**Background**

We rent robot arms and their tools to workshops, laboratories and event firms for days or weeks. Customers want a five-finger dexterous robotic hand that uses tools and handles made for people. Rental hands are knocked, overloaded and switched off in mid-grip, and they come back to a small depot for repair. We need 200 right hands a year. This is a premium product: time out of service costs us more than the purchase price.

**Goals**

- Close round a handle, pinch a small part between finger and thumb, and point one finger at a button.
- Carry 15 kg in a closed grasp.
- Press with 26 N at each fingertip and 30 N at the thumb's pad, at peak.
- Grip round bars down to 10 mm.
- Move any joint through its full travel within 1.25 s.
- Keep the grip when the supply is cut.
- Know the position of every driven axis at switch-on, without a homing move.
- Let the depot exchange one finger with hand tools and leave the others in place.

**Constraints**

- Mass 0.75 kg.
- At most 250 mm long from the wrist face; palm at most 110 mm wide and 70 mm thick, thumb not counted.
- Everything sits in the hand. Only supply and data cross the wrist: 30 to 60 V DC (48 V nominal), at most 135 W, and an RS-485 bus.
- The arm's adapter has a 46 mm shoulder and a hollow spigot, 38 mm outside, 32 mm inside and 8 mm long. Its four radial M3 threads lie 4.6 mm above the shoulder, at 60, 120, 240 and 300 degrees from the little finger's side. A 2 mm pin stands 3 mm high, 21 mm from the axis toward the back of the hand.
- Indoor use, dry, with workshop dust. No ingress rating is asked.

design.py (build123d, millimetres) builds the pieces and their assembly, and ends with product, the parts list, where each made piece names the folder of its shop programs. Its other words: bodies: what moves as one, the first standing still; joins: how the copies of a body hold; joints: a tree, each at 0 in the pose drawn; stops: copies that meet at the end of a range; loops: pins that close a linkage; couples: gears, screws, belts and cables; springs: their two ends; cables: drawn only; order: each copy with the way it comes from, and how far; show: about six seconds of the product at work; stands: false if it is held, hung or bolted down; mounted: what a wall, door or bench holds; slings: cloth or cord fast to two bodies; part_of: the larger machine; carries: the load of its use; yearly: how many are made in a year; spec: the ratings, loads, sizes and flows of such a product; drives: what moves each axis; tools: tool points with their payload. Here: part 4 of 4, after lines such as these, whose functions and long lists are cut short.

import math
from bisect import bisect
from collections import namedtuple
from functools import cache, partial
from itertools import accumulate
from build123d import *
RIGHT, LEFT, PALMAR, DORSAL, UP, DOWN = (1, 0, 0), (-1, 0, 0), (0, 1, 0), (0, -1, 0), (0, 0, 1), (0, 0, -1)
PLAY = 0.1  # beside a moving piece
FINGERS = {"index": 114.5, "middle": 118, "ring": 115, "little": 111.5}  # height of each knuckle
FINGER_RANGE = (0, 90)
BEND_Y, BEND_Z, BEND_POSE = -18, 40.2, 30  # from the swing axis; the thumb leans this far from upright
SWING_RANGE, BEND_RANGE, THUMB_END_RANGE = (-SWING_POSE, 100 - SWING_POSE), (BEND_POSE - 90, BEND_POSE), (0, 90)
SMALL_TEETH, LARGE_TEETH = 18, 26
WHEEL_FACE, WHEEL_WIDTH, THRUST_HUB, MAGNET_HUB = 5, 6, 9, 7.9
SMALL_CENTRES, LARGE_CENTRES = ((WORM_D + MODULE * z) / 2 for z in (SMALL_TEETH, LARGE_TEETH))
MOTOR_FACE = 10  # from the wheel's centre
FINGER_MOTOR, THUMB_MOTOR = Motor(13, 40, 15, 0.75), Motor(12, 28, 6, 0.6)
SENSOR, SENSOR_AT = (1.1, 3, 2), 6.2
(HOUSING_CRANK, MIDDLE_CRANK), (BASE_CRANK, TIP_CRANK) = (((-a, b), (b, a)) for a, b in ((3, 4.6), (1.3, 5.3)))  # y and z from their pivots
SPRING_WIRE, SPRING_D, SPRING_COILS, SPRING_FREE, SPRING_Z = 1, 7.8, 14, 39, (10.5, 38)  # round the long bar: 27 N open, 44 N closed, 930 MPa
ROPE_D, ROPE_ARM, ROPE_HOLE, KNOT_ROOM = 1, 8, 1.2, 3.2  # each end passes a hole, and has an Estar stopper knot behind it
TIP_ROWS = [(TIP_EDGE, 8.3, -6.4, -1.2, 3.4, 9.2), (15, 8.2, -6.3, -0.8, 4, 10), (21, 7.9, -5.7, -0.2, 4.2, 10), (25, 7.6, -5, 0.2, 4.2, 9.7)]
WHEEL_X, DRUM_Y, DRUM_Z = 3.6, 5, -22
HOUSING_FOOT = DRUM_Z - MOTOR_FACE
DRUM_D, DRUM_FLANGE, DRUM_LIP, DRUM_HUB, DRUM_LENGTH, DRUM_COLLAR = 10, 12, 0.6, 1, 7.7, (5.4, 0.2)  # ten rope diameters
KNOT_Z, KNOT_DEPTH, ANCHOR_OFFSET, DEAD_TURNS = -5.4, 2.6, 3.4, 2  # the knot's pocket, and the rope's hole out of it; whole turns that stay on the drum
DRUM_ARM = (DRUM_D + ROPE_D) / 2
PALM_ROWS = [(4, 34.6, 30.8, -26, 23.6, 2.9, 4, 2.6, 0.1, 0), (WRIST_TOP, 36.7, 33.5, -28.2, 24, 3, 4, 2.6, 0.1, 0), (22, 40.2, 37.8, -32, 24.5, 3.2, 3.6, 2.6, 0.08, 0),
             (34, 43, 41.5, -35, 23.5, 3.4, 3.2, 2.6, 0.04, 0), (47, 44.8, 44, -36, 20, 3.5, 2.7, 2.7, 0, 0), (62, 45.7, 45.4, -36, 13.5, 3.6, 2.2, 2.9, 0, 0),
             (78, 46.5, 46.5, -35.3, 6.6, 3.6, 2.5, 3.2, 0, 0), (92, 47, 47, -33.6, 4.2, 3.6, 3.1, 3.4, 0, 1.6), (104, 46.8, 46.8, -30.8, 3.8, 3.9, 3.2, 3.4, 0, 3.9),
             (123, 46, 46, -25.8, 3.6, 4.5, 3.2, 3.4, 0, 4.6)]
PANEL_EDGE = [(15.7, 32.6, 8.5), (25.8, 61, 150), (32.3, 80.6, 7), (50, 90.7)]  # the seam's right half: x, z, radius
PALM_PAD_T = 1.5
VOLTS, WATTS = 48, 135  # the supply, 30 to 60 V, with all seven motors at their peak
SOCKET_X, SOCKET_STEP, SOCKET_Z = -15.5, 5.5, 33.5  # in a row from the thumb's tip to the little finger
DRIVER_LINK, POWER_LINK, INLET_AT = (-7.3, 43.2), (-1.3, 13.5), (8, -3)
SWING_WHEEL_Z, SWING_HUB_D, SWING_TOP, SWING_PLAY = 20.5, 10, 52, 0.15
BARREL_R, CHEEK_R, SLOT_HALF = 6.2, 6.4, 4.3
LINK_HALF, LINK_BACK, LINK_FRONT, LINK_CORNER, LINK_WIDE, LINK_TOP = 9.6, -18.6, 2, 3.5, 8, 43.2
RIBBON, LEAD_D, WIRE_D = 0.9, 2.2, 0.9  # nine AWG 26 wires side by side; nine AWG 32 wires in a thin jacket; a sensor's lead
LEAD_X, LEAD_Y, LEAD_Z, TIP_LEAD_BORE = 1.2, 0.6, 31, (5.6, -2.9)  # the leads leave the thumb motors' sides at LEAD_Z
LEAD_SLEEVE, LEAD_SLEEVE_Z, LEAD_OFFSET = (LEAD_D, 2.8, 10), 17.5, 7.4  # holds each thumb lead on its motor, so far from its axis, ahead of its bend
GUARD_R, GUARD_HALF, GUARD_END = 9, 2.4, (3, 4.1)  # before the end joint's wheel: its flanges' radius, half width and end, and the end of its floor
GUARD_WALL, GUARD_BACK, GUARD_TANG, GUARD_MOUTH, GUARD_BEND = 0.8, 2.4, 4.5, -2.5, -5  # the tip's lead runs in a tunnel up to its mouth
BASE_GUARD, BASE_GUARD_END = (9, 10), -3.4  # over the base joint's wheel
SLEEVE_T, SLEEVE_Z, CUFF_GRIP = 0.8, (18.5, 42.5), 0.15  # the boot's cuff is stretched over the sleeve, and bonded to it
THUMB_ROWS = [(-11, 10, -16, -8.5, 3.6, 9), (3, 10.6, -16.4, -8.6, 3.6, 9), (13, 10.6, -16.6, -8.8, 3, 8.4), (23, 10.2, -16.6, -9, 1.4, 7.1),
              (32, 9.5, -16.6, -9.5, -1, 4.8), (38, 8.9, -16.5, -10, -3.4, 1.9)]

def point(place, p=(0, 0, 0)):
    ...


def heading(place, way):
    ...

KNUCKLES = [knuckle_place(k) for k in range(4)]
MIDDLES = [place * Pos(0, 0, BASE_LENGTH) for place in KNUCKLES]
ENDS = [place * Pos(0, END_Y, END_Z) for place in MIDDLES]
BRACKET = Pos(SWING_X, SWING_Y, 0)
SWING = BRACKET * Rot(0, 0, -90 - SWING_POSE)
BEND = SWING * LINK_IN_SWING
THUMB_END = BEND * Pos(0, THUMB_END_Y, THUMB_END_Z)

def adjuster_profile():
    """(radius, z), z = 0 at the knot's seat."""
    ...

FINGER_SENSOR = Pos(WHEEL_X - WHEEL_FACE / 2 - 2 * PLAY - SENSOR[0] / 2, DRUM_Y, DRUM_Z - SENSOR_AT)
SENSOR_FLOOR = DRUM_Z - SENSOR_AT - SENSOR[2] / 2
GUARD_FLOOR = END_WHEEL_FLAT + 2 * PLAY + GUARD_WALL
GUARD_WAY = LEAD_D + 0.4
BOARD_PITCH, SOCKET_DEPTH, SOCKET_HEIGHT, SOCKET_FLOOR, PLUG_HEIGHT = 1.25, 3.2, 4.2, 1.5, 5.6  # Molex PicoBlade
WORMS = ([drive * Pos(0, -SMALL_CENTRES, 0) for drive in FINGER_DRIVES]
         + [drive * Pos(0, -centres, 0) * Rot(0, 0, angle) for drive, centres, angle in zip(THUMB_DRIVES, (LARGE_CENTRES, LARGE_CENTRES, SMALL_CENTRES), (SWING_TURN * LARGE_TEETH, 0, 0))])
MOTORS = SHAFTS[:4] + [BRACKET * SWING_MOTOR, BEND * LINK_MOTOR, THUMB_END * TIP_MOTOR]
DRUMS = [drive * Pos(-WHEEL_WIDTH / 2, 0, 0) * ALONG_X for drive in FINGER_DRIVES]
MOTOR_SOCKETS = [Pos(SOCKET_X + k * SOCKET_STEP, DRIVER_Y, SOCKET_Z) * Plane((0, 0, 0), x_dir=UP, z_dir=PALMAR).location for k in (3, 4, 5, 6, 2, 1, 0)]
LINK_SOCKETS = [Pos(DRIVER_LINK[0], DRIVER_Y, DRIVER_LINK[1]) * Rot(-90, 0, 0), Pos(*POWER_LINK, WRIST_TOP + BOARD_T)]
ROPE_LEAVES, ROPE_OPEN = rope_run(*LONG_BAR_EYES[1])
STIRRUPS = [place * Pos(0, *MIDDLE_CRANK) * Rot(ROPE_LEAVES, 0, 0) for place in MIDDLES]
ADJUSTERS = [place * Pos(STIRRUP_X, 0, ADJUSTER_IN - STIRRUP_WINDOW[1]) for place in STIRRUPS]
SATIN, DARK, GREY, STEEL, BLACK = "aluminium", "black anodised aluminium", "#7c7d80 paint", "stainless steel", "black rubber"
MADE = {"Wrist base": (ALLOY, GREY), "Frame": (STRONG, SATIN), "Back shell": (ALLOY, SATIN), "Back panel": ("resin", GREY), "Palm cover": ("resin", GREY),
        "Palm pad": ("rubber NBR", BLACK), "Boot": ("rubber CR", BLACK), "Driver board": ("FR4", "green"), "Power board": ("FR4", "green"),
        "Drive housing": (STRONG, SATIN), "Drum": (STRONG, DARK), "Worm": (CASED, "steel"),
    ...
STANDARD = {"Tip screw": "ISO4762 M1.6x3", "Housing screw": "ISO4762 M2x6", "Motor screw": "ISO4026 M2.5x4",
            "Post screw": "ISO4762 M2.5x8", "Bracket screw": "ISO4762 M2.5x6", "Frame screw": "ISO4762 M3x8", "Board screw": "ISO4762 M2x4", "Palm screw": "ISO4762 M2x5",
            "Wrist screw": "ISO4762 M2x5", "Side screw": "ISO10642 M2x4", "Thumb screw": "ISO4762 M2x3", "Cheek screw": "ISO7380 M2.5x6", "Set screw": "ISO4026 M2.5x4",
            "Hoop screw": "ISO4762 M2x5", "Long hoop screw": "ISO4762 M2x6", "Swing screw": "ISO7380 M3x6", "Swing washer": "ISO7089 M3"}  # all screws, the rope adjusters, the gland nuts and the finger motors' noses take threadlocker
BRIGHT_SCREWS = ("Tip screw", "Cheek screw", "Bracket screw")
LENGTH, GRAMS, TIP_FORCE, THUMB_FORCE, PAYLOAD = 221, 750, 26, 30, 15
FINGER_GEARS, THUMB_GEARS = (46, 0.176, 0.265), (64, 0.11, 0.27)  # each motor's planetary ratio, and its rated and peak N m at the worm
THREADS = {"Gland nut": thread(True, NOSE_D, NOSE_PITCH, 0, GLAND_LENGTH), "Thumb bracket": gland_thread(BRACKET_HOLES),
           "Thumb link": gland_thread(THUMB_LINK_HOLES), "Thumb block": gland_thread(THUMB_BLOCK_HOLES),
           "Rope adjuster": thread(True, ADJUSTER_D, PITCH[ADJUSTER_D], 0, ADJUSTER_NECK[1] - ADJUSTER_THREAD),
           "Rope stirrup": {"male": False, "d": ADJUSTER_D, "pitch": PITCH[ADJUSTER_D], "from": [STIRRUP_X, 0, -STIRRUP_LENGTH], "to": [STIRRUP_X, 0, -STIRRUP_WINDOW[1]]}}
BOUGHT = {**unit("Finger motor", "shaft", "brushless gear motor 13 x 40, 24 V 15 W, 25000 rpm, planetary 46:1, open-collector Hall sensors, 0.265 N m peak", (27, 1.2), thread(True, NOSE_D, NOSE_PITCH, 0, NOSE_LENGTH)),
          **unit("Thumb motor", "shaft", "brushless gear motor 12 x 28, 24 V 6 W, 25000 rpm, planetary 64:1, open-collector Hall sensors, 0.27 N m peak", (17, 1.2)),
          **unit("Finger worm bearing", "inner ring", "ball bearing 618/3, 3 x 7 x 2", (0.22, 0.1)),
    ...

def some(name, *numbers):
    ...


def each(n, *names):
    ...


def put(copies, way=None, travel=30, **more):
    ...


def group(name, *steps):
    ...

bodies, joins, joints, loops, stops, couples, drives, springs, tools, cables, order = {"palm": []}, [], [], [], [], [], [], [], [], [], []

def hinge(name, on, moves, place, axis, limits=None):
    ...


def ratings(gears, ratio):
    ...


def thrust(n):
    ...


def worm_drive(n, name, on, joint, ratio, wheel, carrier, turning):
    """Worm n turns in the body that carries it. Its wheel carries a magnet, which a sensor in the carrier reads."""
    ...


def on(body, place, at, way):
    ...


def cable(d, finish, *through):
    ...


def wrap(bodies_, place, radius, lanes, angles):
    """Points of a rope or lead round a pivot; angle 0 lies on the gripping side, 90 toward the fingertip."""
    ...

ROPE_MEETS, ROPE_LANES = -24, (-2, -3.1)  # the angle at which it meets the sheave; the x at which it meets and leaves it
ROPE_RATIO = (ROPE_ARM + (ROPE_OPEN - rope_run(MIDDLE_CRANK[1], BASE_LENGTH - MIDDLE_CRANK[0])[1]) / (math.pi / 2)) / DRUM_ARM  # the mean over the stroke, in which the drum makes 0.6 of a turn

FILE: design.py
def rope(knuckle, adjuster, links, drum, stirrup):
    """Twelve-strand polyethylene, 1.9 kN, about half of that at a knot: from its knot in the drum two and a half times round it, once round the sheave, and through the adjuster to its other knot."""
    axis, anchor = knuckle * Pos(0, DRUM_Y, DRUM_Z), WHEEL_X - WHEEL_WIDTH / 2 + KNOT_Z
    turns = [*range(-90, -180 - 360 * DEAD_TURNS - 1, -90), -180 - 360 * DEAD_TURNS + ROPE_MEETS]
    cable(ROPE_D, "grey plastic", *(on(drum, axis, (anchor, ANCHOR_OFFSET, z), DOWN) for z in (0, -DRUM_D / 3)), *wrap(["palm"] * len(turns), axis, DRUM_ARM + 0.05, (anchor, ROPE_LANES[0]), turns),
          *wrap(["palm"] * 4 + [links[1]], knuckle, ROPE_ARM + 0.05, ROPE_LANES, (ROPE_MEETS, 80, 170, 260, 360 + ROPE_LEAVES)),
          *(on(stirrup, adjuster, (0, 0, z), UP) for z in (adjuster_profile()[0][1], KNOT_ROOM / 2)))


def finger(n, name):
    places = knuckle, middle, end = KNUCKLES[n - 1], MIDDLES[n - 1], ENDS[n - 1]
    right, left, up, down = (heading(knuckle, way) for way in (RIGHT, LEFT, UP, DOWN))
    links, bushes, pins = ["palm", f"{name} base", f"{name} middle", f"{name} tip"], [some("Bush", 6 * n - 5 + j, 6 * n - 4 + j) for j in (0, 2, 4)], [*some("Long pin", 2 * n - 1, 2 * n), f"Short pin-{n}"]
    housing, base, link, core, shell, plate, sheave = each(n, "Drive housing", "Base link", "Middle link", "Tip core", "Tip shell", "Base plate", "Knuckle sheave")
    near, far = (each(k, "Drum bearing", "Drum bearing inner ring") for k in (2 * n - 1, 2 * n))
    motor, radial, cranks = each(n, "Finger motor", "Finger motor shaft"), each(n, "Finger worm bearing", "Finger worm bearing inner ring"), some("Short crank pin", 3 * n - 2, 3 * n - 1, 3 * n)
    (drum, wheel, axle, stirrup, adjuster), main = each(n, "Drum", "Small wheel", "Drum axle", "Rope stirrup", "Rope adjuster"), f"{name} knuckle"
    plate_screws = some("Plate screw", 2 * n - 1, 2 * n)
    bodies[links[1]] = [base, plate, sheave, pins[0], cranks[1], *bushes[1], *plate_screws, *each(n, "Base pad", "Sheave bush", "Return spring")]  # the sheave turns freely on its pin
    bodies[links[2]] = [link, *pins[1:], *each(n, "Middle pad", "Long crank pin")]
    bodies[links[3]] = [core, shell, cranks[2], *bushes[2], *each(n, "Tip pad", "Tip screw")]
    bodies[f"{name} drum"] = [drum, wheel, axle, near[1], far[1], f"Ring magnet-{n}"]
    bodies[f"{name} stirrup"] = [stirrup, adjuster]
    for k, (place, word) in enumerate(zip(places, ("knuckle", "middle joint", "end joint"))):
        cheeks, ears = (housing, base, core)[k], (base, link, link)[k]
        hinge(f"{name} {word}", links[k], links[k + 1], place, LEFT, None if k else FINGER_RANGE)
        joins.extend([[pins[k], ears, "press"], [cranks[k], cheeks, "press"], *([b, cheeks, "press"] for b in bushes[k])])
    for k, (title, behind, ahead) in enumerate((("Long", HOUSING_CRANK, MIDDLE_CRANK), ("Short", BASE_CRANK, TIP_CRANK))):
        bar_ = f"{name} {title.lower()} bar"
        bodies[bar_] = [f"{title} bar-{n}"]
        hinge(bar_, links[k], bar_, places[k] * Pos(0, *behind), LEFT)
        loops.append({"between": [bar_, links[k + 2]], "at": point(places[k + 1], (0, *ahead)), "axis": left})
    stops.append({"joint": main, "at": 0, "between": [base, housing]})
    springs.append({"copy": f"Return spring-{n}", **{key: [body, point(knuckle, (0, HOUSING_CRANK[0], z))] for key, body, z in zip(("from", "to"), (links[1], f"{name} long bar"), SPRING_Z)}})
    hinge(f"{name} drum", "palm", f"{name} drum", DRUMS[n - 1], UP)
    couples.append({"follows": f"{name} drum", "drive": main, "ratio": ROPE_RATIO, "cable": True})
    worm_drive(n, f"{name} worm", "palm", f"{name} drum", SMALL_TEETH, wheel, housing, [motor[1], radial[1], thrust(n)[1]])
    hinge(f"{name} stirrup", links[2], f"{name} stirrup", STIRRUPS[n - 1], LEFT)
    couples.append({"follows": f"{name} stirrup", "drive": main, "ratio": -1, "cable": True})  # the rope keeps it along the base link, within three degrees
    rope(knuckle, ADJUSTERS[n - 1], links, f"{name} drum", f"{name} stirrup")
    drives.append({"joint": main, "by": motor, **ratings(FINGER_GEARS, SMALL_TEETH * ROPE_RATIO)})  # for the three linked joints together. The rope closes them, the spring opens them
    joins.extend([[radial[0], housing, "glue"], [near[0], housing, "glue"], [far[0], housing, "glue"], [wheel, drum, "glue"], *([piece, axle, "press"] for piece in (drum, near[1], far[1])),
                  [f"Locating pin-{n}", housing, "press"], [f"Sheave bush-{n}", sheave, "press"], [f"Long crank pin-{n}", link, "press"],
                  [f"Base pad-{n}", plate, "glue"], [f"Middle pad-{n}", link, "glue"], [f"Tip pad-{n}", shell, "glue"]])
    tools.append({"on": f"Tip pad-{n}", "at": point(end, (0, TIP_ROWS[2][-1], TIP_ROWS[2][0])), "payload_kg": round(TIP_FORCE / 9.81, 2)})  # a peak force, which the worm then holds without current
    order.extend([
        group(f"{name} motor", put(motor), put(f"Worm-{n}", up, 20)),
        group(f"{name} drum", put(drum), put(f"@wheel {n}", right, 10)),
        group(f"{name} stirrup", put(stirrup), put(adjuster, heading(STIRRUPS[n - 1], DOWN), 10)),
        group(f"{name} base plate", put(plate), put(f"Base pad-{n}", PALMAR, 10)),
        group(f"{name} sheave", put(sheave), put(f"Sheave bush-{n}", left, 10)),
        group(f"{name} long bar", put(f"Long bar-{n}"), put(f"Return spring-{n}", down, 45)),  # a fork holds the spring back until the base link is on
        group(f"{name} tip", put(core), put(bushes[2][0], left, 10), put(bushes[2][1], right, 10), put(f"Short bar-{n}", down, 15), put(cranks[2], right, 15),
              put(shell, up, 30), put(f"Tip screw-{n}", DORSAL, 10), put(f"Tip pad-{n}", PALMAR, 15)),
        group(f"{name} outer links", put(link), put(f"@{name} tip", PALMAR, 30), put(pins[2], left, 25), put(f"Middle pad-{n}", PALMAR, 10)),
        group(f"{name} base link", put(base), put(bushes[1][0], left, 10), put(bushes[1][1], right, 10)),
        group(f"{name} finger", put(housing), put(bushes[0][0], left, 10), put(bushes[0][1], right, 10), put(f"Locating pin-{n}", PALMAR, 10),
              put(radial, down, 30), put(thrust(n), down, 30), put(f"@{name} motor", down, 60),  # the motor is screwed in over the last 2.5 mm
              put(f"Angle sensor-{n}", PALMAR, 15), put(far, left, 25), put(f"@{name} drum", PALMAR, 20), put(near, left, 10), put(axle, left, 25),
              put(f"@{name} sheave", PALMAR, 25), put(f"@{name} long bar", up, 15), put(cranks[0], right, 15), put(f"@{name} base link", DORSAL, 30), put(pins[0], left, 25),
              put(f"@{name} outer links", up, 25), put(pins[1], left, 25), put(cranks[1], right, 20), put(f"@{name} stirrup", PALMAR, 15), put(f"Long crank pin-{n}", right, 20),
              put(f"@{name} base plate", PALMAR, 10), put(plate_screws, PALMAR, 10))])  # the rope is strung from the gripping side. With plate and palm cover off, it is changed on the hand


for n, name in enumerate(FINGERS, 1):
    finger(n, name)


def thumb():
    carriers = ("Thumb bracket-1", "Thumb link-1", "Thumb block-1")
    wheels = ("Large wheel-1", "Large wheel-2", "End wheel-1")
    shafts = ("Swing shaft-1", "Joint shaft-1", "Joint shaft-2")
    bushes, journals = ([some(piece, 2 * k + 1, 2 * k + 2) for k in range(3)] for piece in ("Thumb bush", "Journal"))
    axle = lambda k: [wheels[k], shafts[k], f"Ring magnet-{k + 5}", *journals[k], *(each(k, "Near cheek", "Far cheek") + some("Cheek screw", 2 * k - 1, 2 * k) if k else [])]
    carried = lambda k: [carriers[k], *each(k + 1, "Thumb motor", "Worm bush", "Gland nut", "Motor screw"), *some("Thrust bearing", k + 5, k + 8), f"Angle sensor-{k + 5}", *bushes[k]]
    bodies["thumb fork"] = ["Thumb fork-1", "Boot-1", "Set screw-1", "Base guard-1", *axle(0), *axle(1), *each(1, "Swing washer", "Swing screw"), *each(2, "Swing washer", "Swing screw")]
    bodies["thumb link"] = ["Thumb sleeve-1", "End guard-1", "Lead sleeve-1", *carried(1), *axle(2)]
    bodies["thumb tip"] = ["Thumb shell-1", "Thumb pad-1", "Lead sleeve-2", *some("Thumb screw", 1, 2, 3, 4), *carried(2)]
    hinge("thumb swing", "palm", "thumb fork", SWING, DOWN, SWING_RANGE)
    hinge("thumb base joint", "thumb fork", "thumb link", BEND, LEFT, BEND_RANGE)
    hinge("thumb end joint", "thumb link", "thumb tip", THUMB_END, LEFT, THUMB_END_RANGE)
    fits = []
    for k, (joint, body, teeth) in enumerate((("swing", "palm", LARGE_TEETH), ("base joint", "thumb link", LARGE_TEETH), ("end joint", "thumb tip", SMALL_TEETH))):
        motor, back = each(k + 1, "Thumb motor", "Thumb motor shaft"), heading(WORMS[k + 4], DOWN)
        worm_drive(k + 5, f"thumb {joint} worm", body, f"thumb {joint}", -teeth, wheels[k], carriers[k], [motor[1], thrust(k + 5)[1], thrust(k + 8)[1]])
        # The gland nut is run down on the thrust bearings, and backed off by a sixteenth of a turn; the motor then slides in without turning
        fits.append([put(f"Worm bush-{k + 1}", heading(WORMS[k + 4], UP), 10), *(put(piece, back, 60) for piece in (thrust(k + 5), f"Worm-{k + 5}", thrust(k + 8), f"Gland nut-{k + 1}", motor))])
        drives.append({"joint": f"thumb {joint}", "by": motor, **ratings(THUMB_GEARS, teeth)})
        joins.extend([piece, carriers[k], "press"] for piece in (f"Worm bush-{k + 1}", *bushes[k]))  # the hexagon shafts go in dry, and push out again once their screws are off
    joins.extend([["Thumb pad-1", "Thumb shell-1", "glue"], ["Thumb sleeve-1", "Thumb link-1", "glue"], ["End guard-1", "Thumb link-1", "glue"], ["Base guard-1", "Thumb fork-1", "glue"],
                  ["Lead sleeve-1", "Thumb motor-2", "glue"], ["Lead sleeve-2", "Thumb motor-3", "glue"]])
    tools.append({"on": "Thumb pad-1", "at": point(THUMB_END, (0, THUMB_ROWS[4][-1], THUMB_ROWS[4][0])), "payload_kg": round(THUMB_FORCE / 9.81, 2)})
    near, far, front = heading(BEND, RIGHT), heading(BEND, LEFT), heading(BEND, PALMAR)
    along, out = heading(BEND, UP), heading(SWING, DORSAL)
    geared = lambda k: [put(bushes[k][0], near, 10), put(bushes[k][1], far, 10), *fits[k], put(f"Lead sleeve-{k}", front, 20), put(f"Angle sensor-{k + 5}", front, 20),
                        put(f"@wheel {k + 5}", front, 25), put(journals[k][0], near, 10), put(journals[k][1], far, 10)]
    pinned = lambda k: [put(shafts[k], near, 30), put(f"Near cheek-{k}", near, 10), put(f"Far cheek-{k}", far, 10), put(f"Cheek screw-{2 * k - 1}", near, 10), put(f"Cheek screw-{2 * k}", far, 10)]
    order.append(group("thumb link", put("Thumb link-1"), *geared(1), put("Motor screw-2", far, 10), put("Thumb sleeve-1", along, 50)))
    order.append(group("thumb block", put("Thumb block-1"), *geared(2)))
    order.append(group("thumb shell", put("Thumb shell-1"), put("Thumb pad-1", front, 25)))
    order.append(group("thumb tip", put("@thumb block"), put("@thumb shell", along, 60), put(some("Thumb screw", 1, 2), far, 10), put(some("Thumb screw", 3, 4), near, 10), put("Motor screw-3", far, 10)))
    order.append(group("thumb fork", put("Thumb fork-1"), put("@wheel 5", DOWN, 10)))
    order.append(group("thumb root", put("Thumb bracket-1"), put(bushes[0][0], path=[[0, 0, 4], [-20, 0, 0]]), put(bushes[0][1], path=[[0, 0, -4], [-20, 0, 0]]), *fits[0], put("Motor screw-1", DORSAL, 10),
                       put("Angle sensor-5", PALMAR, 25), put(journals[0][0], DOWN, 15), put("@thumb fork", PALMAR, 30),
                       put(journals[0][1], UP, 10), put("Swing shaft-1", UP, 50),
                       *(put(piece, way, 10) for n, way in ((1, DOWN), (2, UP)) for piece in each(n, "Swing washer", "Swing screw")), put("Set screw-1", out, 20),
                       put("@thumb link", along, 30), *pinned(1), put("Base guard-1", UP, 20)))
    return [put("End guard-1", along, 20), put("@thumb tip", heading(BEND, (0, -0.6, 0.8)), 30), *pinned(2)]  # the guard is threaded on the tip's lead before that gets its plug, which goes down the link's groove


fit_thumb_tip = thumb()


def wiring():
    fixed, bracket, fork_, link, tip = (partial(on, body, place) for body, place in (("palm", Location()), ("palm", BRACKET), ("thumb fork", SWING), ("thumb link", BEND), ("thumb tip", THUMB_END)))
    into = lambda socket: [on("palm", socket, (0, 0, z), DOWN) for z in (PLUG_HEIGHT, SOCKET_FLOOR)]
    # Every lead makes a loop in the palm's hollow. It lets the board be plugged 40 mm off its standoffs, and feeds the thumb's joints
    loop = lambda socket, x, z: [fixed((x, 0, z), PALMAR), fixed(((x + socket.position.X) / 2, 7, (z + SOCKET_Z) / 2), (socket.position.X - x, 0, SOCKET_Z - z)),
                                 fixed((socket.position.X, 0, SOCKET_Z), DORSAL), *into(socket)]
    ways = [[*start, *loop(socket, *turn_)] for socket, start, turn_ in zip(MOTOR_SOCKETS, ([fixed((-20, -17, 37), (1, 0.3, 0))], [], [], [fixed((27.6, -18, 33), LEFT), fixed((19, -11, 35), (-0.3, 1, 0))], []),
                                                                          ((-11, 39), (-2, 39.5), (7, 39), (17.5, 41), (3, 30.5)))]
    for place, way in zip(MOTORS[:4], ways):
        cable(RIBBON, "grey plastic", on("palm", place, (0, 0, -FINGER_MOTOR.length), DOWN), *way)
    cable(RIBBON, "grey plastic", on("palm", MOTORS[4], (0, THUMB_MOTOR.d / 2, MOTOR_FACE - LEAD_Z), PALMAR), *ways[4])
    cable(RIBBON, "grey plastic", *(on("palm", LINK_SOCKETS[1], (0, 0, z), UP) for z in (SOCKET_FLOOR, PLUG_HEIGHT)), fixed((-4, POWER_LINK[1], 33), UP),
          fixed((DRIVER_LINK[0], 3.5, DRIVER_LINK[1]), DORSAL), *into(LINK_SOCKETS[0]))
    on_link, on_tip, over_guard = LEAD_OFFSET - LARGE_CENTRES, LEAD_OFFSET - SMALL_CENTRES, BEND_Z + BASE_GUARD[1] + LEAD_D / 2 + PLAY
    from_link = [*(link((0, on_link, z), DOWN) for z in (LEAD_Z, LEAD_SLEEVE_Z)), link((0.6, on_link + 4.5, LEAD_SLEEVE_Z - 6.5), (0.1, 0.94, -0.34))]
    from_tip = [*(tip((0, on_tip, z), DOWN) for z in (LEAD_Z, LEAD_SLEEVE_Z - 2)), *(on("thumb link", THUMB_END, (0, GUARD_FLOOR + GUARD_WAY / 2, z), DOWN) for z in (GUARD_END[0], GUARD_BEND)),
                link((0, LEAD_Y, LINK_TOP - 0.5), DOWN), link((-LEAD_X, LEAD_Y, SLEEVE_Z[0] - 0.5), DOWN)]
    for x, start, socket in zip((LEAD_X, -LEAD_X), (from_link, from_tip), MOTOR_SOCKETS[5:]):
        cable(LEAD_D, BLACK, *start, fork_((x, BEND_Y, over_guard), PALMAR), fork_((x - 8.6, -3, 50.5), (-0.4, 1, 0)),
              fixed((2, 8 - x, 50), RIGHT), fixed((11, 9 - x, 41), DOWN), fixed((2, 10 - x, 32), LEFT), fixed((socket.position.X, -4, SOCKET_Z), DORSAL), *into(socket))
    x, y, _ = point(FINGER_SENSOR)
    for place, way in zip(KNUCKLES, ways):
        cable(WIRE_D, BLACK, *(on("palm", place, at, DOWN) for at in ((x, y, SENSOR_FLOOR), (x, y, HOUSING_FOOT), (x + 1, y - 2.3, HOUSING_FOOT - 10), (x + 1, y - 2.3, HOUSING_FOOT - FINGER_MOTOR.length + 4))), *way[1:])
    sensor = (SENSOR[0] / 2 - SLOT_HALF, 0, SENSOR_AT + SENSOR[2] / 2)
    cable(WIRE_D, BLACK, bracket((1.5, -5.2, SWING_WHEEL_Z + 3.8), RIGHT), bracket((9, -3.2, SWING_WHEEL_Z + 5.5), (1, 0.1, 0.3)), *ways[4][1:])
    cable(WIRE_D, BLACK, link(sensor, (0.5, 0, 1)), link((-2.2, -2, 13), (0.2, -0.4, 1)), link((-1, on_link + 0.5, LEAD_SLEEVE_Z), UP))
    cable(WIRE_D, BLACK, tip(sensor, (0.5, 0, 1)), tip((-1.6, -1.4, 12.5), (0.2, -0.2, 1)), tip((-1, on_tip - 0.5, LEAD_SLEEVE_Z), UP))


wiring()
SOCKETS = [*some("Motor socket", *range(1, 8)), "Link socket-1"]
PLUGS = [*some("Motor plug", *range(1, 8)), "Link plug-1"]
joins += ([[socket, "Driver board-1", "solder"] for socket in SOCKETS] + [[socket, "Power board-1", "solder"] for socket in ("Link socket-2", "Wrist socket-1")]
          + [[a, b, "press"] for a, b in zip(PLUGS + ["Link plug-2"], SOCKETS + ["Link socket-2"])] + [[dowel_, "Wrist base-1", "press"] for dowel_ in some("Locating pin", 5, 6)]
          + [["Heat pad-1", "Wrist base-1", "glue"], ["Palm pad-1", "Palm cover-1", "glue"], ["Boot-1", "Boot hoop-1", "glue"], ["Boot-1", "Thumb sleeve-1", "glue"]])
order += [group("power board", put("Power board-1"), put("Link socket-2", UP, 10), put("Link plug-2", UP, 10), put("Wrist socket-1", DOWN, 10)),
          group("driver board", put("Driver board-1"), put(SOCKETS, PALMAR, 10), put(PLUGS, PALMAR, 10)),  # it is plugged beside the hand, when all seven leads hang out of the back
          group("palm cover", put("Palm cover-1"), put("Palm pad-1", PALMAR, 20)),
          put("Wrist base-1"), put(some("Locating pin", 5, 6), UP, 10), put("Heat pad-1", UP, 10), put("@power board", UP), put(some("Board screw", 4, 5), UP, 10),
          put("@thumb root", UP), put(some("Bracket screw", 1, 2, 3), DOWN, 20), put("Boot hoop-1", UP, 80), put(["Hoop screw-1", "Long hoop screw-1"], UP, 10),
          put("Frame-1", UP, 100), put(some("Frame screw", 1, 2), DOWN, 20), put(some("Post screw", 1, 2), PALMAR, 15),
          *(step for n, name in enumerate(FINGERS, 1) for step in (put(f"@{name} finger", DORSAL, 40), put(some("Housing screw", 2 * n - 1, 2 * n), PALMAR, 15))),
          put("Boot-1", heading(BEND, UP), 90), *fit_thumb_tip,
          put(some("Standoff", 1, 2, 3), DORSAL), put("@driver board", DORSAL, 40), put(some("Board screw", 1, 2, 3), DORSAL, 10),
          put("Back shell-1", DORSAL, 40), put("Wrist screw-1", DORSAL, 10),
          put("Back panel-1", (0, -0.5, 1), 40, turn={"at": (0, PALM_ROWS[3][3], PANEL_EDGE[0][1]), "axis": RIGHT, "angle": 20}),
          put(some("Side screw", 1, 3), LEFT, 10), put(some("Side screw", 2, 4), RIGHT, 10), put("@palm cover", path=[[0, 20, 0], [60, 30, 0]]), put(some("Palm screw", 1, 2, 3, 4), PALMAR, 20)]


def grasp(fingers, swing, base, end):
    return {**{f"{name} knuckle": angle for name, angle in zip(FINGERS, fingers)}, "thumb swing": swing, "thumb base joint": base, "thumb end joint": end}


product = {
    "name": "Five-finger dexterous robot hand",
    "yearly": 200,
    "pieces": {**{name: {"folder": name.lower().replace(" ", "_"), "material": material, "finish": finish, **({"threads": [THREADS[name]]} if name in THREADS else {})}
                  for name, (material, finish) in MADE.items()},
               **{name: {"bought": size, **({"finish": STEEL} if name in BRIGHT_SCREWS else {})} for name, size in STANDARD.items()}, **BOUGHT},
    "bodies": bodies,
    "joins": joins,
    "joints": joints,
    "loops": loops,
    "stops": stops,
    "couples": couples,
    "drives": drives,
    "springs": springs,
    "tools": [{"on": "Palm pad-1", "at": [10, PALM_ROWS[6][4] + PALM_PAD_T, PALM_ROWS[6][0]], "payload_kg": PAYLOAD}, *tools],  # the payload lies between the palm and the four fingers
    "carries": [{"on": some("Base pad", 1, 2, 3, 4), "newtons": round(PAYLOAD * 9.81), "way": DORSAL}],
    "slings": [["Boot-1", "palm", "thumb link"]],  # a bellows: its rim is bonded to the hoop and its cuff to the sleeve. It is listed with the fork, which its elbow follows
    # Rails
    #   48 V (30 to 60), 135 W: from the arm through the wrist socket; on the power board a 5 A fuse, a surge clamp, and a transistor that cuts off above 62.7 V
    #   24 V, 5 A: step-down converter on the power board; by cable 10, over six 1 A contacts each way and with the RS-485 pair, to the driver board, which clamps it when motors brake
    #   5 V, 0.6 A: step-down converter U9 on the driver board, which takes 0.05 A of the 24 V, for the Hall and angle sensors
    #   3.3 V, 0.15 A: regulator U10, for the controller U8, the bus transceiver U11 and the Hall lines' pull-ups
    # Motors, on 24 V: each has a three-phase bridge (2.5 A) with a current shunt, and one 9-way plug (1 A) for its phases, Hall sensors and angle sensor. All seven at peak take 4.8 A
    #   index, middle, ring and little finger, 0.75 A at peak: bridges U4 to U7, by ribbons 5 to 8
    #   thumb swing, 0.6 A: U3, by ribbon 9; base joint: U2, by lead 11; end joint: U1, by lead 12; both leads loop through the boot
    # Hall sensors, open collector, read by U8: each line has 2.2 k to 3.3 V, then 1 k and 1 nF
    # Angle sensors, read by U8 through 1 k and 100 nF: the four drums, wires 13 to 16 to the plugs of ribbons 5 to 8; swing, wire 17 to that of ribbon 9; base joint, wire 18 into lead 11; end joint, wire 19 into lead 12
    # The worms hold without brakes, and keep their grip when the arm's emergency stop cuts the 48 V. There is no fan: the motors' heat goes into the frame, and the converter's through the heat pad into the wrist base and the arm.
    "cables": cables,
    "order": order,
    "show": [{"move": grasp((0, 0, 0, 0), -30, 8, 0), "seconds": 0.7},
             {"move": grasp((38, 20, 14, 8), 35, 4, 20), "seconds": 1.3},
             {"move": grasp((0, 0, 0, 0), 0, 8, 0), "seconds": 0.9},
             {"move": grasp((55, 60, 62, 65), 0, 4, 45), "seconds": 1.2},
             {"move": grasp((0, 75, 75, 75), 0, -15, 65), "seconds": 1},
             {"move": grasp((0, 0, 0, 0), 0, 0, 0), "seconds": 1.3}],
    "stands": False,
    "mounted": ["Wrist base-1"],
    "part_of": "robot arm",
    "spec": {"size": [None, None, LENGTH], "grams": GRAMS, "volts": VOLTS, "watts": WATTS,
             "loads": [{"on": "Tip pad-2", "newtons": TIP_FORCE, "way": DORSAL}, {"on": "Thumb pad-1", "newtons": THUMB_FORCE, "way": heading(THUMB_END, DORSAL)}]},
}
